We sell garage and workshop equipment, and our trade customers want one piece that replaces both the bench and the tool chest. Please design a mobile workbench with ten drawers and two cupboards.

1. Volume is 1,500 a year. Works cost should stay under EUR 750.
2. With everything that sticks out, it must fit a wall space 2.6 m long and 0.75 m deep. The clear working surface is at least 2.0 m by 0.55 m, at a height of 900 to 1,150 mm.
3. The top carries 600 kg, spread. It takes oil and hammer blows, and a 50 mm round bar must not roll off the back.
4. Each drawer carries 35 kg, takes a tool insert 400 x 400 x 100 mm and opens at least 400 mm.
5. One key locks all ten drawers, including any that is pushed shut afterwards. A locked drawer withstands a 300 N pull.
6. Both cupboards are at least 400 mm wide inside. One takes machines 650 mm tall; the other has a shelf for 30 kg. Their doors open past 120 degrees.
7. One person moves the bench over smooth concrete with no more than 200 N, with the drawers and shelf loaded and the top clear. The push handle can go on either end. Parked, the bench stays put.
8. Empty mass is at most 260 kg, for our delivery lift.
9. With the rest of the bench empty, one full drawer can be open without the bench tipping.
10. It lives in damp garages, among oil and road salt.
11. The maker is a sheet-metal and tube fabricator. Its large welded frames come out within about 1 mm either way. There is no money for special tooling on any part needed fewer than 5,000 times a year.

**Design reasoning**

**What the wheels and frame must carry**

1. **Load.** The top takes 600 kg, the drawers 350 kg and the shelf 30 kg. With 233 kg of bench, that makes 1,213 kg, or 303 kg a wheel. The drawers sit about 51 mm ahead of the middle, which raises each front wheel to about 325 kg. If uneven concrete lifts one wheel, two diagonal wheels share nearly everything, about 607 kg each. That case picks the casters: 450 kg rolling, 650 kg standing. It leaves at best 87 kg for the interlocks and for machines in the second cupboard. The brief gives no mass for those machines, so the buyer must still name it.

**Four bays, with the drawers in the middle**

2. **Two banks of five drawers.** A single bank of ten would need 1,000 mm for the inserts alone. Casters, frame and top add about 210 mm, which passes the 1,150 mm limit. Five drawers at a pitch of 159.5 mm fit an 800 mm opening and put the working surface at 1,011 mm.

3. **Cupboards outside.** With the drawers at the ends, each bank would need its own locking bar and a linkage between them. Side by side, both banks share one upright and one bar. Four 500 mm bays and five 40 mm uprights make a 2,200 mm body.

**A tube frame with thin cladding**

4. **Frame.** Long rails and uprights are S355 tube, 60 x 40 x 2 mm. A frameless carcass would need its posts folded and seam welded into closed sections; tube arrives closed and needs little more than sawing and drilling, which suits the cost aim. Suppose a front wheel's 5,950 N, with another wheel lifted, crosses the end bay as shear, half in each rail: 2,975 N x 250 mm / 5,000 mm³ = 149 MPa. An upright between two such bays sees at most twice that, 298 MPa, against a yield of 355 MPa.

5. **Cladding.** Floor, back and end panels are 1 mm DC01. At 2 mm they would add some 33 kg and take the bench to 266 kg, past the limit. The welded back braces the long span.

**Drawers that run in a frame that is 1 mm out**

6. **Slides.** Bought 45 mm ball slides carry 60 kg a pair, against 35 kg plus a 6 kg drawer, and run out 450 mm. They accept a side gap of only 12.7 to 13.5 mm, so fixing them to the uprights would pass the frame's error on to them. Instead, eight folded carriers hold the slides 5 mm clear of the uprights and are welded in on a 490 mm gauge. With a 463.6 mm tray, the gap is 13.2 mm before coating.

7. **Trays and fronts.** The 1.2 mm trays are 475 mm deep and 120 mm high. The fronts are 495 x 157 mm, with 2.5 mm gaps.

**One key, one falling bar**

8. **Lock.** Ten separate locks would fail the brief. A quarter turn of the key turns a rod whose 15 mm crank lifts an upright bar by 11.6 mm, or lets it down. The bar has a finger for each drawer. Unlocked, the fingers clear the drawers' hooks by 3.6 mm; locked, they overlap them by 8 mm. The bar lies loose on the crank, so a drawer shut late lifts it with a ramp and it drops again.

9. **Forced drawers.** The pull goes through hook and finger into guide straps on the upright, not into the key. At the finger's root: 300 N x 17.7 mm / 48 mm³ = 111 MPa, in S235.

**A top for hammers**

10. **Skin on plywood.** A 1.2 mm skin alone would have nothing behind it between the rails, and hammer blows would dent it. A 4 mm plate would hold, but weighs 45 kg against about 35 kg for skin and core. The 22 mm plywood fills the folded edges, so clamps bear on something solid. A 65 mm upstand stops the round bar.

**Moving, parking and tipping**

11. **Casters.** Two braked swivel casters stand in front. At the rear, a rigid one opposite the handle end helps the bench track, and the other swivels. At 2% rolling resistance, 613 kg needs about 120 N. Both ends have threaded lugs for the handle.

12. **Tipping.** The empty bench resists with 2,286 N x about 0.2 m = 460 N m. An open drawer with 35 kg takes 343 N x 0.286 m + 59 N x 0.45 m = 125 N m. An interlock that allows only one open drawer would add parts to all ten, so the cost aim left it out; a warning label asks for one at a time. A label can't hold a drawer shut, so each bank must get such an interlock before release: two full drawers, one in each bank, take 250 of the 460 N m. Its place, cost and mass are still to be worked out: the trays' lips fill about 8 mm of the 13.2 mm side gap.

**Making**

- Rails, uprights, cross rails and upstand: stock tube, sawn, drilled and MIG welded, with vent holes. The lock's flats are milled.
- Panels, carriers, shelf, worktop skin, trays and doors: laser and press brake. This needs no special tools, only bend reliefs and flanges the brake can hold.
- Blanks for drawers, doors and shelf: deburred and rounded along all edges before folding. Plain cut edges can cut a hand, even under the coating.
- Drawer fronts and catches (15,000 each) and guide straps (7,500): these pass the tooling threshold, so dies cut them. The fronts are then folded on the brake.
- Pulls (18,000): extruded 6063, sawn, drilled and tapped. Their end caps are moulded in ABS.
- Lock rod: bent 8 mm bar. Lock bar: laser-cut and folded 4 mm plate. Both are zinc plated.
- Painted steel is powder coated after welding, with threads masked.
- Bought: slides, casters, hinges, magnetic catches, lock cylinder and fasteners.

**Assembly**

1. Weld bottom rails, cross rails, caster pads and uprights; add floor, partitions and top rails.
2. Weld in the carriers on the gauge with the top cross rails, then lugs, end panels and back. Coat.
3. Bolt on the casters.
4. Fit lock rod and bar through the open top and the cylinder from the front; rivet on the guide straps.
5. Weld and coat skin and upstand, glue in the core, and screw the top on from below.
6. Rivet in the ledges, lay in the shelf, and hang the doors on their loose-pin hinges.
7. Rivet on the slides and click in the finished drawers. Fit the handle and label.

**Check against the brief**

| Need | Verdict |
|---|---|
| 1. Cost | Not costed: parts and hours must be added up against the EUR 750 before release; served by stock tube and few dies, but the interlocks and the rounding of edges add to it |
| 2. Size | Met: about 2,320 mm long and 665 mm deep, with the handle on and a brake pedal turned outwards; surface 2,230 x 625 mm at 1,011 mm |
| 3. Top | 600 kg, oil and hammer blows to be tested; upstand met, 65 mm |
| 4. Drawers | Insert and travel met: 453 x 469 mm clear between rivet tails and screw heads, 117 mm above the liner, 450 mm travel; 35 kg within the slides' rating, to be tested |
| 5. Lock | Late shutting met: the ramp lifts the bar 8 mm of its 11.6 mm; one key missed while a drawer is ajar (see below); 300 N to be tested |
| 6. Cupboards | Met: 500 mm bays, 799 mm clear height, doors to 188 degrees; shelf load to be tested |
| 7. Moving | Handle at either end met; push force and brakes to be tested |
| 8. Mass | Met: 233 kg before the interlocks, with 27 kg to spare |
| 9. Tipping | Met: 125 of 460 N m |
| 10. Corrosion | To be tested |
| 11. Maker | Met: special tooling only above 5,000 a year |

**Weak spots, of which I accept only the unlocked cupboards**

The model still lacks the interlocks.

- Four full drawers open on an otherwise empty bench can tip it; until the interlocks are in, only the label warns of this.
- A drawer left slightly ajar can hold the bar up, and then no drawer is locked until it is pushed home. This stays open: the bar needs fingers that lift singly, each with its own spring, and they aren't drawn yet.
- The cupboards don't lock.
- Full load may close the gaps round the fronts by an estimated 1 mm, still to be tested. With the frame 1 mm out as well, 0.5 mm of the 2.5 mm is left; if a front rubs, the gaps must be widened.

design.py (build123d, millimetres) builds the pieces and their assembly, and ends with product, the parts list, where each made piece names the folder of its shop programs. Its other words: bodies: what moves as one, the first standing still; joins: how the copies of a body hold; joints: a tree, each at 0 in the pose drawn; holds_by: the pair that keeps a setting, or hand, or load; stops: copies that meet at the end of a range; followers: pushed along until they touch; rolls: how it runs on the floor; order: each copy with the way it comes from, and how far; show: about six seconds of the product at work; set: formed after fitting; slack: loose by nature, but captive; along: threaded on before the wire is fixed; in_place: wound, tied or threaded where it sits; carries: the load of its use; yearly: how many are made in a year; spec: the ratings, loads, sizes and flows of such a product; aside: pushed off its place meanwhile. Part 1 of 2:

FILE: design.py
"""Mobile steel workbench: two cupboards, and between them ten drawers that lock with one key."""
from math import ceil, cos, radians, tan

from build123d import *


# Sheet, which bends at a radius of its thickness
T, LIGHT, STRIP, PLATE = 1.2, 1, 3, 4  # folded panels; cladding and partitions; stamped lock parts; laser-cut ones
BEND = 2 * T
SEAM = 0.2                             # gap in the corners of pans
CLEAR = 4.5                            # for M4 and ST4.2 screws
PILOT = 3.3                            # for ST4.2 screws in steel
RIVET, RIVET_HOLE, SLOT = 4, 4.3, 4    # SLOT: the travel of a rivet or screw in a slotted hole

# Casters: 75 wheel, standard plate 100 x 80 for four M8 bolts
WHEEL_D, WHEEL_W, CASTER_H, TRAIL, SWIVEL = 75, 38, 98, 25, 40
CASTER_PLATE, CASTER_HOLES, FORK_T = (100, 80, 5), (80, 60), 5
FORK_W, AXLE_Z = WHEEL_W + 4 + 2 * FORK_T, WHEEL_D / 2 - CASTER_H
PEDAL_TILT = 20
PAD_L, PAD_W, PAD_T = 110, 90, 10
BOLT_L, WASHER_T = 14, 2

# Frame
FACE, DEEP, WALL, TUBE_R = 40, 60, 2, 3                    # tube 60 x 40 x 2
CROSS_H, LIGHT_WALL = 20, 1.5          # cross rails 40 x 20; their wall, the slide carriers' and the handle's
BAY, OPENING, DEPTH, GAP = 500, 800, 580, 2.5
LENGTH = 4 * BAY + 5 * FACE
HEIGHT = OPENING + 2 * FACE
SPAN = DEPTH - 2 * DEEP
BASE = CASTER_H + PAD_T
SILL, MID, HEAD, TOP = BASE + FACE, BASE + HEIGHT / 2, BASE + HEIGHT - FACE, BASE + HEIGHT
POST_X = [(BAY + FACE) * i for i in range(-2, 3)]
BAY_X = [x + (BAY + FACE) / 2 for x in POST_X[:-1]]
FRONT_Y, MID_Y, REAR_Y = DEEP / 2, DEPTH / 2, DEPTH - DEEP / 2
CASTER_X, CASTER_Y = LENGTH / 2 - 60, DEPTH / 2 - 50
REAR_CASTER_X = CASTER_X - TRAIL
VENT, ACCESS = 4, 12
FLOOR_Y, FLANGE, BEAD = 25, 15, 4      # BEAD: room for the frame's welds
SHELF_W, SHELF_D, SHELF_H, LEDGE_W, LEDGE_H = BAY - 4, 508, 30, 20, 30
LEDGE_L, LEDGE_HOLES = 500, (-240, 240)

# Worktop
TOP_L, TOP_D, TOP_T = 2230, 650, 23
CORE_T = 22                            # fills the skirts, so that hands and clamps bear on it
NOTCH_L, NOTCH_H = 8, 2.5
UPSTAND_T, UPSTAND_H, UPSTAND_L = 25, 65, TOP_L - 2 * T
OVERHANG = (TOP_D - DEPTH) / 2
WORK = TOP + CORE_T + T
OVERALL_H = WORK + UPSTAND_H
CORE_L, CORE_D = TOP_L - 6, TOP_D - 6
CORE_PILOT, CORE_PILOT_L = 3, 15

# Drawers
PITCH = (OPENING - GAP) / 5
LEVELS = [PITCH * i for i in range(-2, 3)]
FRONT_W, FRONT_H, FRONT_T = BAY - 2 * GAP, PITCH - GAP, 20
SLIDE_T, SLIDE_H, SLIDE_L, STROKE = 12.7, 45, 500, 450     # 45 mm ball slide
SLIDE_Y, SLIDE_Z = FRONT_T + 3 + SLIDE_L / 2, 10           # its middle: behind the front, and above the lock's fingers
SLIDE_GAP = SLIDE_T + 0.5              # once coated, the middle of the side gap that the slide's mounting tabs take up
SLIDE_HOLES = [35 + 32 * n - SLIDE_L / 2 for n in (1, 11)]  # two of its stock holes, which start at 35 on the 32 grid
CARRIER_W, CARRIER_SET = 30, 5         # the carriers stand clear of the uprights by more than the frame scatters
GAUGE = BAY - 2 * CARRIER_SET          # between a bank's carriers, +-0.2: they are welded in on a gauge of this width
TRAY_W, TRAY_D, TRAY_H, TRAY_LIP, TRAY_DROP = GAUGE - 2 * SLIDE_GAP, 475, 120, 9, 68
TRAY_Y = T + TRAY_D / 2
LINER_W, LINER_D, LINER_T, LINER_R = TRAY_W - 8, TRAY_D - 8, 1, 5

# Pulls
PULL_L, PULL_OUT, PULL_H, PULL_BASE, CAP_T = 354, 34, 24, 12, 3
PULL_WALL, PULL_BACK, PULL_EDGE = 2, 4, 8
PULL_HOLES = (PULL_EDGE - PULL_L / 2, PULL_L / 2 - PULL_EDGE)
CAP_CLEAR = 0.3                        # off the front, so that the pull seats on its metal
PEG_L, PEG_SEAT, PEG_WALL, PEG_GRIP, PEG_HOLE = 14, 3, 1.5, 0.04, 4.8

# Doors
HINGE_Z, HINGE_L, HINGE_MID, HINGE_GAP, KNUCKLE = 250, 65, 36, 3.5, 6
LEAF_T, LEAF_W, POST_LEAF_W, HINGE_PIN, PLUG_WELD = 1.5, 20, 45, 3, 7
DOOR_W, DOOR_H, DOOR_SWING = BAY - GAP - HINGE_GAP, OPENING - 2 * GAP, 188
DOOR_PULL_X = DOOR_W / 2 - 80
DOOR_LIP, RIB_L, RIB_W, RIB_H = 12, DOOR_W - 12, 40, FRONT_T - 2 * T - SEAM
FIXING_Y, FIXING_HOLES, MAGNET_FOOT = 32, (-24, 24), 2     # the screws of hinges and magnets stand behind the door

# Lock: cylinder for a 19 hole with flats 16 apart
LOCK_Z, LOCK_D, LOCK_AF, LOCK_FACE = HEAD + 13, 19, 16, 3
LOCK_L, LOCK_PLAY = 68, 0.5
SOCKET_D, SOCKET_L, PIN_D, PIN_Y = 14, 14, 3, LOCK_L + 9
ROD_D, ROD_R, ROD_HOLE, CRANK_ANGLE, THROW, CRANK_L = 8, 12, 8.6, 30, 15, 24
ROD_Y, CRANK_END, ROD_END = LOCK_L + 2, DEPTH - DEEP - 10, DEPTH - DEEP + 8
KEY_TURN, PAST = 90, 12                # unlocked, the crank stands so far past its top
CRANK_TOP = THROW * cos(radians(PAST))
LIFT = CRANK_TOP - THROW * cos(radians(KEY_TURN - PAST))
BAR_W, BAR_REACH, FINGER_L, FINGER_H = 38, 46, 46, 18
BAR_Y, BAR_TOP = DEPTH - DEEP - PLATE, LOCK_Z - MID + CRANK_TOP + ROD_D / 2 + PLATE
STRAP_W, STRAP_Y, STRAP_Z, STRAP_H, STRAP_HOLES, STRAP_PILOT = FACE + 0.8, BAR_Y - 1.5, -4, 16, (18, 32), 5
CATCH_L, CATCH_W, CATCH_Z, HOOK, OVERLAP, RAMP = 90, 15, -49, 11, 8, 25
CATCH_X, CATCH_Y = FACE / 2 + CARRIER_SET + SLIDE_GAP - STRIP / 2, DEPTH - DEEP + 3
CATCH_NOSE = 3 + (HOOK + 1) / tan(radians(RAMP))
FINGER_Z = CATCH_Z + HOOK - OVERLAP + LIFT + FINGER_H / 2
KEY_W, KEY_T, KEY_EYE, KEY_HOLE, RING_R, RING_WIRE, RING_HANG = 22, 5, 24, 5, 10, 1.4, 1.45

# Push handle; both ends of the bench have its four M6 holes
HANDLE_Z, HANDLE_W, HANDLE_HOLES, PANEL_HOLE = HEAD - 12, 376, (-17.5, 17.5), 7
HANDLE_D, HANDLE_R, HANDLE_OUT, FOOT_W, FOOT_H = 16, 32, 65, 30, 56     # on the right end
LUG_T, LUG_W, LUG_H, HANDLE_WASHER_T = 10, 60, 2 * (TOP - CROSS_H - HANDLE_Z), 1.6
LUG_Y = (LUG_W - SPAN + HANDLE_W) / 2
END_X = LENGTH / 2 + LIGHT
LABEL_W, LABEL_H, LABEL_Z = 114, 64, HEAD - 36

ON_FLOOR = (Align.CENTER, Align.CENTER, Align.MIN)
HANGING = (Align.CENTER, Align.CENTER, Align.MAX)


def folded(plane, corners, width, t=T):
    """A strip of sheet, bent at the corners of its middle line."""
    with BuildPart() as strip:
        with BuildSketch(plane):
            with BuildLine():
                FilletPolyline(*corners, radius=1.5 * t)
            trace(line_width=t)
        extrude(amount=width / 2, both=True)
    return strip.part


def pan(w, d, h, lip=0):
    """Four walls folded up, meeting at the corners. The side walls may have a lip: + inward, - outward."""
    x, y, z = (w - T) / 2, (d - T) / 2, T / 2
    side = [(x - lip + (z if lip > 0 else -z), h - z), (x, h - z), (x, z)] if lip else [(x, h), (x, z)]
    with BuildPart() as part:
        add(folded(Plane.XZ, side + [(-a, b) for a, b in side[::-1]], d - 2 * BEND))
        add(folded(Plane.YZ, [(y, h), (y, z), (-y, z), (-y, h)], w - 2 * BEND))
        with Locations((0, 0, BEND)):
            with GridLocations(2 * x, 0, 2, 1):
                Box(T, d - 2 * (T + SEAM), h - BEND * (2 if lip else 1), align=ON_FLOOR)
            with GridLocations(0, 2 * y, 1, 2):
                Box(w, T, h - BEND, align=ON_FLOOR)
    return part.part


def tube(plane, w, h, length, wall=WALL):
    with BuildPart() as part:
        with BuildSketch(plane):
            RectangleRounded(w, h, TUBE_R)
            RectangleRounded(w - 2 * wall, h - 2 * wall, TUBE_R - wall, mode=Mode.SUBTRACT)
        extrude(amount=length / 2, both=True)
    return part.part


def on(normal, points):
    """Places whose z axis points along the normal."""
    return [Plane(point, z_dir=normal).location for point in points]


def hole_and_slot(front, rear):
    """For the two rivets of a slide or a ledge."""
    with BuildSketch() as holes:
        with Locations((front, 0)):
            Circle(RIVET_HOLE / 2)
        with Locations((rear, 0)):
            SlotCenterToCenter(SLOT, RIVET_HOLE)
    return holes.sketch


# ---- Carcass

def make_bottom_rail():
    with BuildPart() as rail:
        add(tube(Plane.YZ, DEEP, FACE, LENGTH))
        with Locations((0, 0, -FACE / 2)):
            Hole(VENT / 2, 2 * WALL)
    return rail.part


def top_rail():
    """Over each bay, a worktop screw is driven through an access hole"""
    with BuildPart() as rail:
        add(tube(Plane.YZ, DEEP, FACE, LENGTH))
        with Locations([(x, 0, FACE / 2) for x in BAY_X]):
            Hole(CLEAR / 2, 2 * WALL)
        with Locations([(x, 0, -FACE / 2) for x in BAY_X]):
            Hole(ACCESS / 2, 2 * WALL)
    return rail.part


def double_d(play=0.0):
    with BuildSketch() as hole:
        Circle((LOCK_D + play) / 2)
        Rectangle(LOCK_AF + play, 2 * LOCK_D, mode=Mode.INTERSECT)
    return hole.sketch


def make_front_top_rail():
    """The flats in its front wall keep the lock from turning."""
    z = LOCK_Z - HEAD - FACE / 2
    with BuildPart() as rail:
        add(top_rail())
        with BuildSketch(Plane.XZ), Locations((0, z)):
            add(double_d(LOCK_PLAY))
        extrude(amount=DEEP, mode=Mode.SUBTRACT)
        with Locations(on((0, 1, 0), [(0, DEEP / 2, z)])):
            Hole((LOCK_D + LOCK_PLAY) / 2, 2 * WALL)
    return rail.part


def make_rear_top_rail():
    """The lock rod's end turns in its front wall"""
    with BuildPart() as rail:
        add(top_rail())
        with Locations(on((0, -1, 0), [(0, -DEEP / 2, LOCK_Z - HEAD - FACE / 2)])):
            Hole(ROD_HOLE / 2, 2 * WALL)
    return rail.part


def make_upright():
    """Its vent holes also take the rivets of a ledge"""
    with BuildPart() as post:
        add(tube(Plane.XY, FACE, DEEP, OPENING))
        with Locations(on((1, 0, 0), [(0, MID_Y + LEDGE_HOLES[0] - FRONT_Y, 0)])):
            Hole(RIVET_HOLE / 2, FACE)
    return post.part


def make_door_upright():
    """On either side of a door, drilled for hinges or a magnet"""
    with BuildPart() as post:
        add(make_upright())
        with Locations(on((1, 0, 0), [(0, FIXING_Y - FRONT_Y, s * HINGE_Z + z) for s in (-1, 1) for z in FIXING_HOLES])):
            Hole(PILOT / 2, FACE)
    return post.part


def make_lock_upright():
    with BuildPart() as post:
        add(tube(Plane.XY, FACE, DEEP, OPENING))
        with Locations(on((1, 0, 0), [(0, REAR_Y - STRAP_Y - y, z + STRAP_Z) for y in STRAP_HOLES for z in LEVELS])):
            Hole(RIVET_HOLE / 2, FACE)
    return post.part


def make_cross_rail():
    with BuildPart() as rail:
        add(tube(Plane.XZ, FACE, CROSS_H, SPAN, LIGHT_WALL))
        with Locations((0, 0, -CROSS_H / 2)):
            Hole(VENT / 2, 2 * WALL)
    return rail.part


def make_caster_pad():
    with BuildPart() as pad:
        with BuildSketch():
            RectangleRounded(PAD_L, PAD_W, 6)
        extrude(amount=PAD_T)
        with GridLocations(*CASTER_HOLES, 2, 2):
            Hole(8 / 2)                # M8
    return pad.part


def make_floor():
    """Lies on the bottom frame behind the fronts, notched round the uprights"""
    with BuildPart() as floor:
        with BuildSketch():
            with Locations((0, (DEPTH + FLOOR_Y) / 2)):
                Rectangle(LENGTH, DEPTH - FLOOR_Y)
            with Locations([(x, y) for x in POST_X for y in (FRONT_Y, REAR_Y)]):
                Rectangle(FACE + 2 * BEAD, DEEP + 2 * BEAD, mode=Mode.SUBTRACT)
        extrude(amount=LIGHT)
    return floor.part


def make_partition():
    """Shuts a cupboard off from the drawers"""
    y = (SPAN - LIGHT) / 2
    return folded(Plane.XY, [(FLANGE, -y), (0, -y), (0, y), (FLANGE, y)], TOP - SILL - 2 * BEAD, LIGHT)


def make_slide_carrier():
    """A channel that stands on the floor and laps a top cross rail, so that it can be set to the gauge before it is welded"""
    y, e, foot, top = (CARRIER_W - LIGHT_WALL) / 2, LIGHT_WALL / 2, SILL + LIGHT - MID, TOP - BEAD - MID
    with BuildPart() as carrier:
        add(folded(Plane.XY.offset((foot + top) / 2), [(-FLANGE, -y), (-e, -y), (-e, y), (-FLANGE, y)], top - foot, LIGHT_WALL))
        with Locations(on((1, 0, 0), [(0, 0, z + SLIDE_Z) for z in LEVELS])):
            Hole(RIVET_HOLE / 2, 2 * LIGHT_WALL)
    return carrier.part


def make_end_panel():
    with BuildPart() as panel:
        with BuildSketch(Plane.YZ):
            Rectangle(DEPTH, HEIGHT)
            with Locations([(s * HANDLE_W / 2, HANDLE_Z - MID + dz) for s in (-1, 1) for dz in HANDLE_HOLES]):
                Circle(PANEL_HOLE / 2, mode=Mode.SUBTRACT)
        extrude(amount=LIGHT / 2, both=True)
    return panel.part


def make_handle_lug():
    """Behind the end panel, it takes the handle's screws into the frame"""
    with BuildPart() as lug:
        with Locations((0, LUG_Y, 0)):
            Box(LUG_T, LUG_W, LUG_H)
        with Locations(on((1, 0, 0), [(0, 0, z) for z in HANDLE_HOLES])):
            Hole(6 / 2)                # M6
    return lug.part


def make_back():
    """Braces the frame over its length"""
    with BuildPart() as back:
        Box(LENGTH, LIGHT, HEIGHT)
    return back.part


def make_ledge():
    e = T / 2
    with BuildPart() as ledge:
        add(folded(Plane.XZ, [(e, -LEDGE_H / 2), (e, LEDGE_H / 2 - e), (LEDGE_W, LEDGE_H / 2 - e)], LEDGE_L))
        with BuildSketch(Plane.YZ):
            add(hole_and_slot(*LEDGE_HOLES))
        extrude(amount=T, mode=Mode.SUBTRACT)
    return ledge.part


def make_shelf():
    """Lies on the ledges, and its flanges hang over their ends"""
    y, e = (SHELF_D - T) / 2, T / 2
    return folded(Plane.YZ, [(-y, T - SHELF_H), (-y, e), (y, e), (y, T - SHELF_H)], SHELF_W)


# ---- Worktop

def make_worktop_skin():
    """Top face on z = 0, front edge on y = 0. It runs unbroken under the upstand. Front and ends are folded down, flush with the core."""
    x, e = (TOP_L - T) / 2, T / 2
    with BuildPart() as skin:
        add(folded(Plane.YZ, [(e, -TOP_T), (e, -e), (TOP_D, -e)], TOP_L - 2 * BEND))
        with Locations((0, (TOP_D + BEND) / 2)):
            add(folded(Plane.XZ, [(-x, -TOP_T), (-x, -e), (x, -e), (x, -TOP_T)], TOP_D - BEND))
        with Locations((0, e, -BEND)):
            Box(TOP_L - 2 * (T + SEAM), T, TOP_T - BEND, align=HANGING)
        with Locations((-x, TOP_D / 2, -BEND), (x, TOP_D / 2, -BEND)):
            Box(T, TOP_D, TOP_T - BEND, align=HANGING)
        with BuildSketch(Plane.YZ), Locations([(OVERHANG + y, -TOP_T) for y in (FRONT_Y, MID_Y, REAR_Y)]):
            SlotOverall(NOTCH_L, 2 * NOTCH_H)
        extrude(amount=TOP_L / 2, both=True, mode=Mode.SUBTRACT)
    return skin.part


def make_upstand():
    """Stands on the skin, over the core."""
    with BuildPart() as upstand:
        add(tube(Plane.YZ, UPSTAND_T, UPSTAND_H, UPSTAND_L, T))
        with Locations(on((0, 1, 0), [(0, UPSTAND_T / 2, 0)])):
            Hole(VENT / 2, 2 * WALL)
    return upstand.part


def make_upstand_end():
    with BuildPart() as end:
        with BuildSketch(Plane.YZ):
            RectangleRounded(UPSTAND_T, UPSTAND_H, TUBE_R)
        extrude(amount=T)
    return end.part


def make_worktop_core():
    with BuildPart() as core:
        Box(CORE_L, CORE_D, CORE_T, align=ON_FLOOR)
        with Locations([(x, y - MID_Y) for x in BAY_X for y in (FRONT_Y, REAR_Y)]):
            Hole(CORE_PILOT / 2, CORE_PILOT_L)
    return core.part


# ---- Drawers, doors and pulls

def make_drawer_tray():
    with BuildPart() as tray:
        add(pan(TRAY_W, TRAY_D, TRAY_H, -TRAY_LIP))
        with Locations(on((1, 0, 0), [(0, SLIDE_Y + y - TRAY_Y, TRAY_DROP + SLIDE_Z) for y in SLIDE_HOLES])):
            Hole(RIVET_HOLE / 2, TRAY_W)
        with Locations(on((0, -1, 0), [(x, -TRAY_D / 2, TRAY_DROP) for x in PULL_HOLES])):
            Hole(CLEAR / 2, 2 * T)
    return tray.part


def make_drawer_front():
    with BuildPart() as front:
        add(pan(FRONT_W, FRONT_H, FRONT_T))
        with Locations([(x, 0) for x in PULL_HOLES]):
            Hole(CLEAR / 2)
    return front.part


def make_liner():
    with BuildPart() as liner:
        with BuildSketch():
            RectangleRounded(LINER_W, LINER_D, LINER_R)
        extrude(amount=LINER_T)
    return liner.part


def make_door():
    with BuildPart() as door:
        add(pan(DOOR_W, DOOR_H, FRONT_T, DOOR_LIP))
        with Locations([(DOOR_PULL_X, y) for y in PULL_HOLES]):
            Hole(CLEAR / 2)
    return door.part


def make_door_rib():
    """Runs across the door from a hinge. Its ends are tacked to the lips, so that it backs the hinge's wall"""
    half = [(RIB_W / 2 + FLANGE, T / 2), (RIB_W / 2, T / 2), (RIB_W / 2, RIB_H - T / 2)]
    return folded(Plane.YZ, half + [(-y, z) for y, z in half[::-1]], RIB_L)


def pull_outline():
    """A foot on x = 0, and a finger hook that arches over and down."""
    with BuildSketch() as outline:
        with BuildLine():
            x = PULL_OUT - PULL_WALL
            FilletPolyline((PULL_BASE - 3, 5), (x, PULL_H / 2 + 1), (x, 1 - PULL_H / 2), radius=9)
            offset(amount=PULL_WALL)
        make_face()
        RectangleRounded(PULL_BASE, PULL_H, 1.5, align=(Align.MIN, Align.CENTER))
    return outline.sketch


def pull_hollow(grow=0.0):
    with BuildSketch() as hollow, Locations(((PULL_BACK + PULL_BASE - PULL_WALL) / 2, 0)):
        RectangleRounded(PULL_BASE - PULL_BACK - PULL_WALL + 2 * grow, PULL_H - 2 * PULL_WALL + 2 * grow, 2 + grow)
    return hollow.sketch


def make_pull():
    with BuildPart() as pull:
        with BuildSketch():
            add(pull_outline())
            add(pull_hollow(), mode=Mode.SUBTRACT)
        extrude(amount=PULL_L / 2, both=True)
        with Locations(on((-1, 0, 0), [(0, 0, z) for z in PULL_HOLES])):
            Hole(4 / 2, PULL_BACK + 1)         # M4
    return pull.part


def make_left_cap():
    """Its hollow peg has a snug seat and a drafted lead. The pull's screw passes through the peg and pins it."""
    with BuildPart() as cap:
        extrude(pull_outline(), amount=CAP_T, dir=(0, 0, 1))
        split(bisect_by=Plane.YZ.offset(CAP_CLEAR))
        extrude(pull_hollow(PEG_GRIP), amount=PEG_SEAT, dir=(0, 0, -1))
        extrude(cap.faces().sort_by(Axis.Z)[0], amount=PEG_L - PEG_SEAT, taper=1)
        with BuildSketch(Plane.XY.offset(-PEG_L)):
            add(pull_hollow(-PEG_WALL))
        extrude(amount=PEG_L, taper=1, mode=Mode.SUBTRACT)
        with Locations(on((1, 0, 0), [(0, 0, -PULL_EDGE)])):
            Hole(PEG_HOLE / 2)
    return cap.part


def make_right_cap():
    return mirror(make_left_cap(), Plane.XY)


# ---- Central lock

def make_lock_rod():
    """Turns in the lock's plug and in the rear top rail, with a crank between them."""
    run = THROW / tan(radians(CRANK_ANGLE))
    knee = CRANK_END - run - CRANK_L
    with BuildPart() as rod:
        with BuildLine(Plane.XY.rotated((0, PAST - 90, 0))):
            FilletPolyline((0, ROD_Y), (0, knee - run), (THROW, knee), (THROW, knee + CRANK_L), (0, CRANK_END), (0, ROD_END), radius=ROD_R)
        with BuildSketch(Plane.XZ.offset(-ROD_Y)):
            Circle(ROD_D / 2)
        sweep()
        with Locations((0, PIN_Y)):
            Hole((PIN_D + 0.1) / 2)
    return rod.part


def make_lock_bar():
    """Its top flange lies loose on the crank. Let down, its fingers stand before the drawers' catches, and a catch's ramp can lift it."""
    e = PLATE / 2
    with BuildPart() as bar:
        add(folded(Plane.YZ, [(e, LEVELS[0] + FINGER_Z - FINGER_H / 2), (e, BAR_TOP - e), (-BAR_REACH, BAR_TOP - e)], BAR_W, PLATE))
        with BuildSketch(Plane.XZ), Locations([(0, z + FINGER_Z) for z in LEVELS]):
            RectangleRounded(2 * FINGER_L, FINGER_H, 3)
        extrude(amount=-PLATE)
        with BuildSketch(Plane.XZ), Locations((0, BAR_TOP)):       # the rod's end passes through
            SlotCenterToCenter(2 * (BAR_TOP + MID - LOCK_Z + 2), ROD_D + 3, rotation=90)
        extrude(amount=3 * PLATE, both=True, mode=Mode.SUBTRACT)
    return bar.part


def make_guide_strap():
    """Its legs slip over the upright, and the bar slides behind it. One at each pair of fingers takes a pull on a locked drawer."""
    x, e, leg = (STRAP_W + STRIP) / 2, STRIP / 2, STRAP_HOLES[1] + 2 * RIVET
    with BuildPart() as strap:
        add(folded(Plane.XY, [(-x, leg), (-x, -e), (x, -e), (x, leg)], STRAP_H, STRIP))
        with Locations(on((1, 0, 0), [(0, y, 0) for y in STRAP_HOLES])):
            Hole(RIVET_HOLE / 2, FACE)
        with Locations(on((0, 1, 0), [(0, 0, 0)])):
            Hole(STRAP_PILOT / 2, STRIP)
    return strap.part

def make_drawer_catch():
    """Its arm is welded to the tray's side, under the slide. Shut after locking, its ramp lifts the bar, which drops again before the hook."""
    with BuildPart() as catch:
        with BuildSketch(Plane.YZ) as outline:
            Polygon((0, 0), (-CATCH_L, 0), (-CATCH_L, -CATCH_W), (CATCH_NOSE, -CATCH_W), (CATCH_NOSE, -1), (3, HOOK), (0, HOOK), align=None)
            fillet(outline.vertices(), STRIP / 2)
        extrude(amount=STRIP / 2, both=True)
    return catch.part

# ---- Push handle

def make_handle():
    y = HANDLE_W / 2
    with BuildPart() as handle:
        with BuildLine():
            FilletPolyline((0, -y), (HANDLE_OUT, -y), (HANDLE_OUT, y), (0, y), radius=HANDLE_R)
        with BuildSketch(Plane.YZ), Locations((-y, 0)):
            Circle(HANDLE_D / 2)
            Circle(HANDLE_D / 2 - LIGHT_WALL, mode=Mode.SUBTRACT)
        sweep()
    return handle.part


def make_handle_foot():
    with BuildPart() as foot:
        with BuildSketch(Plane.YZ):
            RectangleRounded(FOOT_W, FOOT_H, 6)
            Circle(VENT / 2, mode=Mode.SUBTRACT)
            with Locations([(0, z) for z in HANDLE_HOLES]):
                SlotCenterToCenter(SLOT, 6.6, mode=Mode.SUBTRACT)
        extrude(amount=PLATE)
    return foot.part


# ---- Bought units

def make_slide_outer():
    """Its web lies on x = 0, and a buffer closes the rear end."""
    with BuildPart() as rail:
        with BuildSketch(Plane.XZ), Locations((5, 0)):
            Rectangle(10, SLIDE_H)
            Rectangle(10 - 2 * T, SLIDE_H - 2 * T, mode=Mode.SUBTRACT)
            Rectangle(5, SLIDE_H - 10, align=(Align.MIN, Align.CENTER), mode=Mode.SUBTRACT)
        extrude(amount=SLIDE_L / 2, both=True)
        with Locations((5, SLIDE_L / 2 - 1, 0)):
            Box(10, 2, SLIDE_H)
        with BuildSketch(Plane.YZ):
            add(hole_and_slot(*SLIDE_HOLES))
        extrude(amount=T, mode=Mode.SUBTRACT)
    return rail.part


def make_slide_inner():
    with BuildPart() as rail:
        with BuildSketch(Plane.XZ.offset(SLIDE_L / 2)):
            with Locations((5, 0)):
                Rectangle(10 - 2 * T - 0.2, SLIDE_H - 2 * T - 0.2)
            with Locations((SLIDE_T - 3, 0)):
                Rectangle(6, 24)
            Rectangle(2 * (SLIDE_T - T), 24 - 2 * T, mode=Mode.SUBTRACT)
        extrude(amount=2 - SLIDE_L)
        with Locations(on((1, 0, 0), [(SLIDE_T, y, 0) for y in SLIDE_HOLES])):
            Cylinder(6, SLIDE_GAP - SLIDE_T, align=ON_FLOOR)       # mounting tabs
            Hole(RIVET_HOLE / 2, T)
    return rail.part


def make_hinge_post_leaf():
    """Its slots let the door be set in height"""
    with BuildPart() as leaf:
        with Locations((-HINGE_GAP / 2, 0, 0)):
            Box(LEAF_T, POST_LEAF_W, HINGE_L, align=(Align.MIN, Align.MIN, Align.CENTER))
        with BuildSketch(Plane.YZ), Locations([(FIXING_Y + KNUCKLE / 2, z) for z in FIXING_HOLES]):
            SlotCenterToCenter(SLOT, CLEAR, rotation=90)
        extrude(amount=-HINGE_GAP, mode=Mode.SUBTRACT)
        Cylinder(KNUCKLE / 2, HINGE_L)
        Box(KNUCKLE + 0.4, KNUCKLE + 0.4, HINGE_MID + 0.3, mode=Mode.SUBTRACT)
        Hole(HINGE_PIN / 2)
    return leaf.part


def make_hinge_door_leaf():
    with BuildPart() as leaf:
        with Locations((HINGE_GAP / 2, 0, 0)):
            Box(LEAF_T, LEAF_W, HINGE_L, align=(Align.MAX, Align.MIN, Align.CENTER))
        with Locations((0, 0, -HINGE_L / 2), (0, 0, HINGE_L / 2)):
            Box(KNUCKLE + 0.4, KNUCKLE + 0.4, HINGE_L - HINGE_MID, mode=Mode.SUBTRACT)
        Cylinder(KNUCKLE / 2, HINGE_MID)
        Hole((HINGE_PIN + 0.1) / 2)
        with Locations(on((1, 0, 0), [(0, LEAF_W - PLUG_WELD - 1, z) for z in FIXING_HOLES])):
            Hole(PLUG_WELD / 2, HINGE_GAP)
    return leaf.part


def make_hinge_pin():
    with BuildPart() as pin:
        Cylinder(HINGE_PIN / 2, HINGE_L, align=HANGING)
        Cylinder(5 / 2, 1.5, align=ON_FLOOR)
    return pin.part


def make_magnet_catch():
    with BuildPart() as catch:
        with BuildSketch(Plane.YZ):
            Rectangle(2 * (FIXING_Y - FRONT_T), 64)
            with Locations([(0, z) for z in FIXING_HOLES]):
                Circle(CLEAR / 2, mode=Mode.SUBTRACT)
        extrude(amount=-MAGNET_FOOT)
        Box(16, 2 * (FIXING_Y - FRONT_T), 28, align=(Align.MAX, Align.CENTER, Align.CENTER))
    return catch.part


def make_lock_barrel():
    with BuildPart() as barrel:
        Cone(23 / 2, 20 / 2, LOCK_FACE, align=ON_FLOOR)
        extrude(double_d(), amount=-LOCK_L)
        Hole(13.1 / 2)
    return barrel.part


def make_lock_plug():
    """The keyway is in front; the tail has a socket for the rod"""
    with BuildPart() as plug:
        with Locations((0, 0, LOCK_FACE)):
            Cylinder(13 / 2, LOCK_FACE + LOCK_L + 0.1, align=HANGING)
            Box(2.1, 7.1, 22, align=HANGING, mode=Mode.SUBTRACT)
        with Locations((0, 0, -LOCK_L - 0.1)):
            Cylinder(SOCKET_D / 2, SOCKET_L + 2, align=HANGING)
        with Locations((0, 0, -ROD_Y)):
            Cylinder((ROD_D + 0.3) / 2, SOCKET_L + 1, align=HANGING, mode=Mode.SUBTRACT)
        with Locations(on((0, 1, 0), [(0, 0, -PIN_Y)])):
            Hole(PIN_D / 2, 8)
    return plug.part


def make_key():
    """The blade points to -z from the plug's face."""
    with BuildPart() as key:
        with BuildSketch(Plane.YZ):
            Polygon((-3.5, 6), (-3.5, -19), (0, -22), (3.5, -19), (3.5, 6), align=None)
        extrude(amount=1, both=True)
    return key.part


def make_key_head():
    with BuildPart() as head:
        with BuildSketch(Plane.YZ):
            with Locations((0, 6 + KEY_W / 2 + 0.5)):
                RectangleRounded(KEY_W, KEY_W + 1, 7)
            with Locations((0, KEY_EYE)):
                Circle(KEY_HOLE / 2, mode=Mode.SUBTRACT)
        extrude(amount=KEY_T / 2, both=True)
    return head.part


def make_key_ring():
    with BuildPart() as ring:
        Torus(RING_R, RING_WIRE / 2)
    return ring.part


def mounting_plate():
    with BuildPart() as plate:
        with BuildSketch():
            RectangleRounded(*CASTER_PLATE[:2], 8)
            with GridLocations(*CASTER_HOLES, 2, 2):
                Circle(9 / 2, mode=Mode.SUBTRACT)
        extrude(amount=-CASTER_PLATE[2])
    return plate.part


def fork_legs(trail, top):
    """With the axle bolt, which trails toward -x."""
    with BuildPart() as legs:
        with BuildSketch(Plane.XZ.offset(FORK_W / 2)):
            with Locations((-trail, AXLE_Z)):
                Circle(14)
            with Locations((0, top - 3)):
                Rectangle(48, 6)
            make_hull()
        extrude(amount=-FORK_T)
        mirror(about=Plane.XZ)
        with Locations(on((0, 1, 0), [(-trail, 0, AXLE_Z)])):
            Cylinder(5, FORK_W + 24)
        for side, pedal in (-1, 0), (1, 4.2):
            with BuildSketch(Plane.XZ.offset(side * (FORK_W / 2 + pedal))), Locations((-trail, AXLE_Z)):
                RegularPolygon(8, 6, major_radius=False)
            extrude(amount=side * 7)
    return legs.part


def make_caster_plate():
    """Its top is z = 0; the ball race and the kingpin hang below."""
    with BuildPart() as plate:
        add(mounting_plate())
        Cylinder(32, 12, align=HANGING)
        Cylinder(6, 20, align=HANGING)
        with Locations((0, 0, -18.1)):
            Cylinder(10, 3, align=HANGING)
    return plate.part


def make_caster_fork():
    with BuildPart() as fork:
        with Locations((0, 0, -12)):
            Cylinder(36, 6, align=HANGING)
        Hole(6.05)
        add(fork_legs(TRAIL, -12))
    return fork.part


def make_rigid_fork():
    """At the rear, far from the handle, it keeps the pushed bench on its track"""
    with BuildPart() as fork:
        add(mounting_plate())
        add(fork_legs(0, 0))
    return fork.part


def make_caster_wheel():
    with BuildPart() as wheel:
        Cylinder(WHEEL_D / 2, WHEEL_W)
        fillet(wheel.edges().filter_by(GeomType.CIRCLE), 6)
        with Locations((0, 0, -WHEEL_W / 2), (0, 0, WHEEL_W / 2)):
            Cylinder(WHEEL_D / 2 - 13, 8, mode=Mode.SUBTRACT)
        Cylinder(13, WHEEL_W + 3.8)
        Hole(5.05)
    return wheel.part


def make_brake_pedal():
    """Rocks on the axle, with a tread at each end."""
    with BuildPart() as pedal:
        with BuildSketch():
            Circle(15)
            Polygon((-60, 6), (0, -12), (60, 6), (60, 14), (34, 14), (0, 6), (-34, 14), (-60, 14), align=None)
            Circle(5.05, mode=Mode.SUBTRACT)
        extrude(amount=4)
        with BuildSketch(Plane.XZ.offset(-14)), GridLocations(94, 0, 2, 1), Locations((0, 11)):
            RectangleRounded(26, 22, 3)
        extrude(amount=3)
    return pedal.part


def make_label():
    with BuildPart() as label:
        with BuildSketch(Plane.YZ):
            RectangleRounded(LABEL_W, LABEL_H, 2)
        extrude(amount=-0.2)
    return label.part


def pan_screw(d, length, point=0.0):
    head = 3.5 if point else 3.1
    with BuildPart() as screw:
        Cylinder(4, head, align=ON_FLOOR)
        chamfer(screw.edges().sort_by(Axis.Z)[-1], 1.4)
        Cylinder(d / 2, length - point, align=HANGING)
        if point:
            with Locations((0, 0, point - length)):
                Cone(0.4, d / 2, point, align=HANGING)
        with Locations((0, 0, head)), PolarLocations(0, 2, angular_range=180):
            Box(4.4, 1, 2, align=HANGING, mode=Mode.SUBTRACT)
    return screw.part


def make_handle_screw():
    with BuildPart() as screw:
        Cylinder(10.5 / 2, 3.3, align=ON_FLOOR)
        fillet(screw.edges().sort_by(Axis.Z)[-1], 2.8)
        Cylinder(6 / 2, 16, align=HANGING)
        with BuildSketch(Plane.XY.offset(3.3)):
            RegularPolygon(4 / 2, 6, major_radius=False)
        extrude(amount=-2, mode=Mode.SUBTRACT)
    return screw.part


def make_caster_bolt():
    with BuildPart() as bolt:
        with BuildSketch():
            RegularPolygon(13 / 2, 6, major_radius=False)
        extrude(amount=5.3)
        Cylinder(8 / 2, BOLT_L, align=HANGING)
    return bolt.part


def make_rivet(grip):
    """A blind rivet as set: a low head, and a bulb on the far side."""
    with BuildPart() as rivet:
        Cylinder(RIVET, 1.3, align=ON_FLOOR)
        chamfer(rivet.edges().sort_by(Axis.Z)[-1], 1)
        Cylinder(RIVET / 2, grip + 4, align=HANGING)
        with Locations((0, 0, -grip)):
            Cylinder(2.8, 2, align=HANGING)
    return rivet.part


def make_lock_nut():
    with BuildPart() as nut:
        with BuildSketch():
            RegularPolygon(23 / 2, 6, major_radius=False)
            Circle(LOCK_D / 2, mode=Mode.SUBTRACT)
        extrude(amount=4)
    return nut.part


def sleeve(outside, bore, length):
    with BuildPart() as part:
        Cylinder(outside / 2, length, align=ON_FLOOR)
        Hole(bore / 2)
    return part.part


# ---- Places

TURNED, FLIPPED = Rot(0, 0, 180), Rot(0, 180, 0)
LAID_BACK, FORWARD = Rot(-90, 0, 0), Rot(90, 0, 0)         # a piece's z axis to the rear, or to the front
TO_RIGHT, TO_LEFT = Rot(0, 90, 0), Rot(0, -90, 0)
PULL = Plane((0, 0, 0), x_dir=(0, -1, 0), z_dir=(-1, 0, 0)).location
SIDES = (Location(), FLIPPED)

DRAWERS = [Pos(x, 0, MID + z) for x in BAY_X[1:3] for z in LEVELS]
SLIDES = [drawer * Pos(0, SLIDE_Y, SLIDE_Z) * side * Pos(-GAUGE / 2, 0, 0) for drawer in DRAWERS for side in SIDES]
CARRIERS = [Pos(x, SLIDE_Y + y, MID) * turn * Pos(-GAUGE / 2, 0, 0) for x in BAY_X[1:3] for turn in (Location(), TURNED) for y in SLIDE_HOLES]
TOP_CROSS_X = [POST_X[0], *[x + s * (GAUGE - FACE) / 2 for x in BAY_X[1:3] for s in (-1, 1)], POST_X[-1]]
CUPBOARDS = [Pos(x, 0, MID) * side for x, side in zip(BAY_X[::3], SIDES)]
DOORS = [bay * Pos((HINGE_GAP - GAP) / 2, 0, 0) for bay in CUPBOARDS]
HINGES = [bay * Pos((HINGE_GAP - BAY) / 2, -KNUCKLE / 2, z) for bay in CUPBOARDS for z in (-HINGE_Z, HINGE_Z)]
RIBS = [door * Pos(0, T, z) * LAID_BACK for door in DOORS for z in (-HINGE_Z, HINGE_Z)]
MAGNETS = [Pos(0, FIXING_Y, HINGE_Z) * bay * Pos(BAY / 2, 0, 0) for bay in CUPBOARDS]
PULLS = [drawer * PULL for drawer in DRAWERS] + [door * Pos(DOOR_PULL_X, 0, 0) * Rot(0, 90, 0) * PULL for door in DOORS]
CASTERS = [Pos(sx * x, MID_Y + sy * CASTER_Y, CASTER_H) for x, sy in ((CASTER_X, -1), (REAR_CASTER_X, 1)) for sx in (sy, -sy)]
FORKS = [caster * Rot(0, 0, turn) for caster, turn in zip(CASTERS, (SWIVEL, SWIVEL, 0))]
AXLES = [fork * Pos(-TRAIL, 0, AXLE_Z) * FORWARD for fork in FORKS] + [CASTERS[3] * Pos(0, 0, AXLE_Z) * FORWARD]
BOLTS = [caster * hole * Pos(0, 0, -CASTER_PLATE[2]) * FLIPPED for caster in CASTERS for hole in GridLocations(*CASTER_HOLES, 2, 2).local_locations]
SHELF = Pos(BAY_X[0], MID_Y, MID)
LEDGES = [SHELF * turn * Pos(-BAY / 2, 0, 0) for turn in (Location(), TURNED)]
STRAPS = [Pos(0, STRAP_Y, MID + z + STRAP_Z) for z in LEVELS]
UPSTAND = Pos(0, DEPTH + OVERHANG - UPSTAND_T / 2, OVERALL_H - UPSTAND_H / 2)
LOCK = Pos(0, 0, LOCK_Z) * FORWARD
RING = LOCK * Pos(0, -RING_HANG - RING_R, LOCK_FACE + KEY_EYE)
KEYS = [LOCK * Pos(0, 0, LOCK_FACE), RING * Pos(0, -RING_HANG - RING_R - KEY_EYE, 0) * LAID_BACK]
FEET = [Pos(END_X, MID_Y + s * HANDLE_W / 2, HANDLE_Z) for s in (-1, 1)]
HANDLE_SCREWS = [foot * Pos(PLATE, 0, z) * TO_RIGHT for foot in FEET for z in HANDLE_HOLES]
LUGS = [Pos(s * (LENGTH - LUG_T) / 2, MID_Y, HANDLE_Z) * turn * Pos(0, -HANDLE_W / 2, 0) for s in (-1, 1) for turn in (Location(), TURNED)]
GRIPS = {"Slide": T + LIGHT_WALL, "Ledge": T + WALL, "Tray": 2 * T + SLIDE_GAP - SLIDE_T, "Strap": STRIP + (STRAP_W - FACE) / 2 + WALL}

if __name__ == "__main__":
    bottom_rail, upright, door_upright, cross_rail = make_bottom_rail(), make_upright(), make_door_upright(), make_cross_rail()
    pad, partition, end_panel, upstand_end, foot = make_caster_pad(), make_partition(), make_end_panel(), make_upstand_end(), make_handle_foot()
    tray, front, liner, catch, strap = make_drawer_tray(), make_drawer_front(), make_liner(), make_drawer_catch(), make_guide_strap()
    door, rib, pull, left_cap, right_cap = make_door(), make_door_rib(), make_pull(), make_left_cap(), make_right_cap()
    outer, inner, post_leaf, door_leaf = make_slide_outer(), make_slide_inner(), make_hinge_post_leaf(), make_hinge_door_leaf()
    plate, fork, wheel, pedal = make_caster_plate(), make_caster_fork(), make_caster_wheel(), make_brake_pedal()
    hinge_pin, magnet, key, key_head = make_hinge_pin(), make_magnet_catch(), make_key(), make_key_head()
    lug, ledge, worktop_screw, pull_screw = make_handle_lug(), make_ledge(), pan_screw(4.2, 16, 3.4), pan_screw(4, 10)
    bolt, washer, handle_screw, handle_washer = make_caster_bolt(), sleeve(14.8, 8.1, WASHER_T), make_handle_screw(), sleeve(11.8, 6.1, HANDLE_WASHER_T)
    carrier, door_screw = make_slide_carrier(), pan_screw(4.2, 9.5, 3.4)
    rivet = {name: make_rivet(grip) for name, grip in GRIPS.items()}

    assembly = Compound(children=[
        *[Pos(0, y, BASE + FACE / 2) * bottom_rail for y in (FRONT_Y, REAR_Y)],  # Bottom rail
        Pos(0, FRONT_Y, TOP - FACE / 2) * make_front_top_rail(),  # Front top rail-1
        Pos(0, REAR_Y, TOP - FACE / 2) * make_rear_top_rail(),  # Rear top rail-1
        *[Pos(x, FRONT_Y, MID) * door_upright for x in POST_X if x],  # Door upright
        Pos(0, FRONT_Y, MID) * upright,  # Upright-1
        *[Pos(x, REAR_Y, MID) * TURNED * upright for x in POST_X if x],  # Upright
        Pos(0, REAR_Y, MID) * TURNED * make_lock_upright(),  # Lock upright-1
        *[Pos(x, MID_Y, SILL - CROSS_H / 2) * cross_rail for x in POST_X],  # Cross rail
        *[Pos(x, MID_Y, TOP - CROSS_H / 2) * cross_rail for x in TOP_CROSS_X],  # Cross rail
        *[caster * pad for caster in CASTERS],  # Caster pad
        Pos(0, 0, SILL) * make_floor(),  # Floor-1
        *[Pos(x, MID_Y, (SILL + TOP) / 2) * side * partition for x, side in zip(POST_X[1::2], SIDES[::-1])],  # Partition
        *[place * carrier for place in CARRIERS],  # Slide carrier
        *[Pos(s * (LENGTH + LIGHT) / 2, MID_Y, MID) * end_panel for s in (-1, 1)],  # End panel
        *[place * lug for place in LUGS],  # Handle lug
        Pos(0, DEPTH + LIGHT / 2, MID) * make_back(),  # Back-1
        *[place * ledge for place in LEDGES],  # Ledge
        *[place * Pos(T, y, 0) * TO_RIGHT * rivet["Ledge"] for place in LEDGES for y in LEDGE_HOLES],  # Ledge rivet
        SHELF * Pos(0, 0, LEDGE_H / 2) * make_shelf(),  # Shelf-1
        Pos(0, -OVERHANG, WORK) * make_worktop_skin(),  # Worktop skin-1
        UPSTAND * make_upstand(),  # Upstand-1
        *[UPSTAND * side * Pos(UPSTAND_L / 2, 0, 0) * upstand_end for side in SIDES],  # Upstand end
        Pos(0, MID_Y, TOP) * make_worktop_core(),  # Worktop core-1
        *[Pos(x, y, TOP - WALL) * FLIPPED * worktop_screw for x in BAY_X for y in (FRONT_Y, REAR_Y)],  # Worktop screw
        *[place * plate for place in CASTERS[:3]],  # Caster plate
        *[place * fork for place in FORKS],  # Caster fork
        CASTERS[3] * make_rigid_fork(),  # Rigid fork-1
        *[place * wheel for place in AXLES],  # Caster wheel
        *[place * Pos(0, 0, FORK_W / 2 + 0.1) * Rot(0, 0, PEDAL_TILT) * pedal for place in AXLES[:2]],  # Brake pedal
        *[place * washer for place in BOLTS],  # Caster washer
        *[place * Pos(0, 0, WASHER_T) * bolt for place in BOLTS],  # Caster bolt
        *[place * outer for place in SLIDES],  # Slide outer
        *[place * inner for place in SLIDES],  # Slide inner
        *[place * Pos(T, y, 0) * TO_RIGHT * rivet["Slide"] for place in SLIDES for y in SLIDE_HOLES],  # Slide rivet
        *[place * Pos(SLIDE_T - T, y, 0) * TO_LEFT * rivet["Tray"] for place in SLIDES for y in SLIDE_HOLES],  # Tray rivet
        *[place * Pos(0, TRAY_Y, -TRAY_DROP) * tray for place in DRAWERS],  # Drawer tray
        *[place * LAID_BACK * front for place in DRAWERS],  # Drawer front
        *[place * Pos(0, TRAY_Y, T - TRAY_DROP) * liner for place in DRAWERS],  # Liner
        *[Pos(s * CATCH_X, CATCH_Y, MID + z + CATCH_Z) * catch for s in (-1, 1) for z in LEVELS],  # Drawer catch
        *[place * LAID_BACK * door for place in DOORS],  # Door
        *[place * rib for place in RIBS],  # Door rib
        *[place * post_leaf for place in HINGES],  # Hinge post leaf
        *[place * door_leaf for place in HINGES],  # Hinge door leaf
        *[Pos(place.position) * Pos(0, 0, HINGE_L / 2) * hinge_pin for place in HINGES],  # Hinge pin
        *[place * Pos(LEAF_T - HINGE_GAP / 2, FIXING_Y + KNUCKLE / 2, z) * TO_RIGHT * door_screw for place in HINGES for z in FIXING_HOLES],  # Hinge screw
        *[place * magnet for place in MAGNETS],  # Magnet catch
        *[place * Pos(-MAGNET_FOOT, 0, z) * TO_LEFT * door_screw for place in MAGNETS for z in FIXING_HOLES],  # Magnet screw
        *[place * pull for place in PULLS],  # Pull
        *[place * Pos(0, 0, PULL_L / 2) * left_cap for place in PULLS],  # Left cap
        *[place * Pos(0, 0, -PULL_L / 2) * right_cap for place in PULLS],  # Right cap
        *[place * Pos(-2 * T, 0, z) * TO_LEFT * pull_screw for place in PULLS[:10] for z in PULL_HOLES],  # Pull screw
        *[place * Pos(-T, 0, z) * TO_LEFT * pull_screw for place in PULLS[10:] for z in PULL_HOLES],  # Pull screw
        LOCK * make_lock_barrel(),  # Lock barrel-1
        LOCK * make_lock_plug(),  # Lock plug-1

        Pos(0, DEEP, LOCK_Z) * LAID_BACK * make_lock_nut(),  # Lock nut-1
        *[place * key for place in KEYS],  # Key
        *[place * key_head for place in KEYS],  # Key head
        RING * make_key_ring(),  # Key ring-1
        Pos(0, 0, LOCK_Z) * make_lock_rod(),  # Lock rod-1

        Pos(0, PIN_Y, LOCK_Z - SOCKET_D / 2) * sleeve(PIN_D, 1.8, SOCKET_D),  # Spring pin-1
        Pos(0, BAR_Y, MID) * make_lock_bar(),  # Lock bar-1
        *[place * strap for place in STRAPS],  # Guide strap
        *[place * side * Pos(STRAP_W / 2 + STRIP, y, 0) * TO_RIGHT * rivet["Strap"] for side in SIDES for place in STRAPS for y in STRAP_HOLES],  # Strap rivet
        Pos(END_X + PLATE, MID_Y, HANDLE_Z) * make_handle(),  # Handle-1
        *[place * foot for place in FEET],  # Handle foot
        *[place * handle_washer for place in HANDLE_SCREWS],  # Handle washer
        *[place * Pos(0, 0, HANDLE_WASHER_T) * handle_screw for place in HANDLE_SCREWS],  # Handle screw
        Pos(-END_X, MID_Y, LABEL_Z) * make_label(),  # Label-1
    ])


def made(material, finish, *pieces):
    return {piece: {"folder": piece.lower().replace(" ", "_"), "material": material, "finish": finish} for piece in pieces}


def names(piece, count, first=1):
    return [f"{piece}-{n}" for n in range(first, first + count)]


def nth(n, *pieces, each=1):
    """The copies of these pieces in the nth drawer, door or caster."""
    return [name for piece in pieces for name in names(piece, each, each * (n - 1) + 1)]


def put(copies, way, travel):
    return {"put": copies, "from": way, "travel": travel}


def bring(copies, *moves):
    """Several straight moves, from the place outward."""
    return {"put": copies, "path": moves}


def point(place):
    return [round(v, 3) for v in place.position]


def way(place):
    return [round(v, 6) for v in place.z_axis.direction]


def pull_steps(n):
    along = Vector(way(PULLS[n - 1]))
    return [{"group": f"pull {n}", "steps": [{"put": nth(n, "Pull")}, put(nth(n, "Left cap"), along, 15), put(nth(n, "Right cap"), -along, 15)]},
            put([f"@pull {n}"], FRONT, 20), bring(nth(n, "Pull screw", each=2), [0, 30, 0], [0, 0, TRAY_H])]


def drawer_steps(n):
    """The drawer is welded and coated, gets the slides' inner rails, and clicks into their outer rails."""
    steps = [{"put": nth(n, "Drawer tray")}, put(nth(n, "Drawer front"), FRONT, 30), put(nth(n, "Drawer catch"), RIGHT if n <= 5 else LEFT, 20),
             put(nth(n, "Liner"), UP, TRAY_H + 10)]
    for k, s in (2 * n - 1, -1), (2 * n, 1):
        steps += [put(nth(k, "Slide inner"), [s, 0, 0], 30), put(nth(k, "Tray rivet", each=2), [s, 0, 0], 30)]
    return [{"group": f"drawer {n}", "steps": steps + pull_steps(n)}, put([f"@drawer {n}"], FRONT, DEPTH)]


def door_steps(n, s):
    """The hinges are welded to the door whole, and coated with it. Their pins are drawn to screw the slotted leaves on.
    s: the way along x from the door's hinges to its magnet."""
    ribs = [{**put(nth(k, "Door rib"), REAR, 30), "turn": {"at": point(RIBS[k - 1]), "axis": REAR, "angle": 25}} for k in (2 * n - 1, 2 * n)]
    steps = [{"put": nth(n, "Door")}, put(nth(n, "Hinge door leaf", each=2), [-s, 0, 0], 20), *ribs, *pull_steps(10 + n)]
    return [put(nth(n, "Magnet catch"), FRONT, 60), bring(nth(n, "Magnet screw", each=2), [-30 * s, 0, 0], [0, -80, 0]),
            put(nth(n, "Hinge post leaf", each=2), FRONT, 60), bring(nth(n, "Hinge screw", each=4), [30 * s, 0, 0], [0, -80, 0]),
            {"group": f"door {n}", "steps": steps},
            {**put([f"@door {n}"], FRONT, 60), "turn": {"at": point(HINGES[2 * n - 1]), "axis": [0, 0, -s], "angle": 100}},
            bring(nth(n, "Hinge pin", each=2), [0, 0, HINGE_L + 2], [0, -50, 0])]


UP, DOWN, LEFT, RIGHT, FRONT, REAR = [0, 0, 1], [0, 0, -1], [-1, 0, 0], [1, 0, 0], [0, -1, 0], [0, 1, 0]
TUBE, MILD, SHEET = "structural steel S355", "mild steel S235", "steel DC01"
BLACK, RED, ZINC = "#16181a paint", "#ee1010 paint", "zinc steel"
SLIDE = "heavy-duty telescopic ball slide 45 x 500, 450 travel, 60 kg a pair, with hold-in detent"
CASTER = "heavy-duty caster 75 x 38, cast nylon on ball bearings, 450 kg rolling, 650 kg standing, plate 100 x 80 (swivel with side brake, swivel, rigid)"
HINGE, CYLINDER = "butt hinge 65 x 1.5, weld-on leaf 20, slotted leaf 45, loose pin", "cabinet lock 19 x 68, quarter turn, with two keys"
FRONT_POSTS = [*names("Door upright", 2), "Upright-1", *names("Door upright", 2, 3)]
REAR_POSTS = [*names("Upright", 2, 2), "Lock upright-1", *names("Upright", 2, 4)]
TOP_CROSS = names("Cross rail", 6, 6)
RAILS = ["Bottom rail-1", "Front top rail-1", "Bottom rail-2", "Rear top rail-1"]
TEN, FOUR, THREE = range(1, 11), range(1, 5), range(1, 4)

product = {
    "name": "Mobile workbench with ten drawers and two cupboards",
    "yearly": 1500,
    "pieces": {
        **made(TUBE, BLACK, "Bottom rail", "Front top rail", "Rear top rail", "Upright", "Door upright", "Lock upright"),
        **made(MILD, BLACK, "Cross rail", "Caster pad", "Handle lug", "Upstand", "Handle", "Handle foot"),
        **made(SHEET, BLACK, "Floor", "Partition", "Slide carrier", "End panel", "Back", "Ledge", "Shelf", "Worktop skin", "Upstand end"),
        **made(SHEET, RED, "Drawer tray", "Drawer front", "Door", "Door rib"),
        **made(MILD, RED, "Drawer catch"),
        **made(MILD, ZINC, "Lock rod", "Lock bar", "Guide strap"),
        **made("plywood", "plywood", "Worktop core"),
        **made("PVC", "black plastic", "Liner"),
        **made("aluminium 6063-T6", "aluminium", "Pull"),
        **made("ABS", "black plastic", "Left cap", "Right cap"),
        "Slide outer": {"bought": SLIDE, "material": "steel", "finish": ZINC, "grams": 230},
        "Slide inner": {"bought": SLIDE, "material": "steel", "finish": ZINC, "grams": 300},
        "Hinge post leaf": {"bought": HINGE, "material": "steel", "finish": RED},
        "Hinge door leaf": {"bought": HINGE, "material": "steel", "finish": RED},
        "Hinge pin": {"bought": HINGE, "material": "steel", "finish": RED},
        "Magnet catch": {"bought": "magnetic door catch 30 N, steel case", "finish": ZINC, "grams": 40},
        "Caster plate": {"bought": CASTER, "material": "steel", "finish": ZINC, "grams": 400},
        "Caster fork": {"bought": CASTER, "material": "steel", "finish": ZINC, "grams": 450},
        "Rigid fork": {"bought": CASTER, "material": "steel", "finish": ZINC, "grams": 650},
        "Caster wheel": {"bought": CASTER, "finish": "#e01818 plastic", "grams": 250},
        "Brake pedal": {"bought": CASTER, "material": "steel", "finish": ZINC, "grams": 80},
        "Lock barrel": {"bought": CYLINDER, "material": "zinc", "finish": "chrome", "threads": [
            {"male": True, "d": LOCK_D, "pitch": 1, "from": [0, 0, -5], "to": [0, 0, -LOCK_L]}]},
        "Lock plug": {"bought": CYLINDER, "material": "zinc", "finish": "chrome"},
        "Lock nut": {"bought": "lock nut M19 x 1", "material": "steel", "finish": ZINC, "threads": [
            {"male": False, "d": LOCK_D, "pitch": 1, "from": [0, 0, 0], "to": [0, 0, 4]}]},
        "Key": {"bought": CYLINDER, "material": "brass", "finish": "chrome"},
        "Key head": {"bought": CYLINDER, "finish": "black plastic", "grams": 2},
        "Key ring": {"bought": "split key ring 20", "material": "steel", "finish": "chrome"},
        "Spring pin": {"bought": "spring pin ISO 8752 3 x 14", "material": "spring steel", "finish": "blackened steel"},
        "Label": {"bought": "self-adhesive warning label 114 x 64 (open one drawer at a time, lock before moving)", "finish": "#f5e000 plastic", "grams": 2},
        "Caster bolt": {"bought": f"ISO4017 M8x{BOLT_L}"},
        "Caster washer": {"bought": "spring washer DIN 127 B8", "material": "spring steel", "finish": ZINC},
        "Handle screw": {"bought": "ISO7380 M6x16"},
        "Handle washer": {"bought": "spring washer DIN 127 B6", "material": "spring steel", "finish": ZINC},
        "Pull screw": {"bought": "ISO7045 M4x10"},
        "Worktop screw": {"bought": "TAPPING 4.2x16"},
        "Hinge screw": {"bought": "TAPPING 4.2x9.5"},
        "Magnet screw": {"bought": "TAPPING 4.2x9.5"},
        **{f"{name} rivet": {"bought": f"blind rivet ISO 15979 {RIVET} x {2 * ceil((grip + 3) / 2)}", "material": "steel", "finish": ZINC, "set": True}
           for name, grip in GRIPS.items()},
    },
    "bodies": {
        "carcass": ["Bottom rail-1"],
        **{f"drawer {n}": nth(n, "Drawer tray", "Drawer front", "Drawer catch", "Liner", "Pull", "Left cap", "Right cap")
           + nth(n, "Pull screw", "Slide inner", each=2) + nth(n, "Tray rivet", each=4) for n in TEN},
        **{f"door {n}": nth(n, "Door") + nth(n, "Door rib", "Hinge door leaf", each=2)
           + nth(10 + n, "Pull", "Left cap", "Right cap") + nth(10 + n, "Pull screw", each=2) for n in (1, 2)},
        "key": nth(1, "Lock plug", "Key", "Key head", "Key ring", "Lock rod", "Spring pin"),
        "spare key": nth(2, "Key", "Key head"),
        "lock bar": ["Lock bar-1"],
        **{f"fork {n}": nth(n, "Caster fork") for n in THREE},
        **{f"wheel {n}": nth(n, "Caster wheel") for n in FOUR},
        **{f"pedal {n}": nth(n, "Brake pedal") for n in (1, 2)},
    },
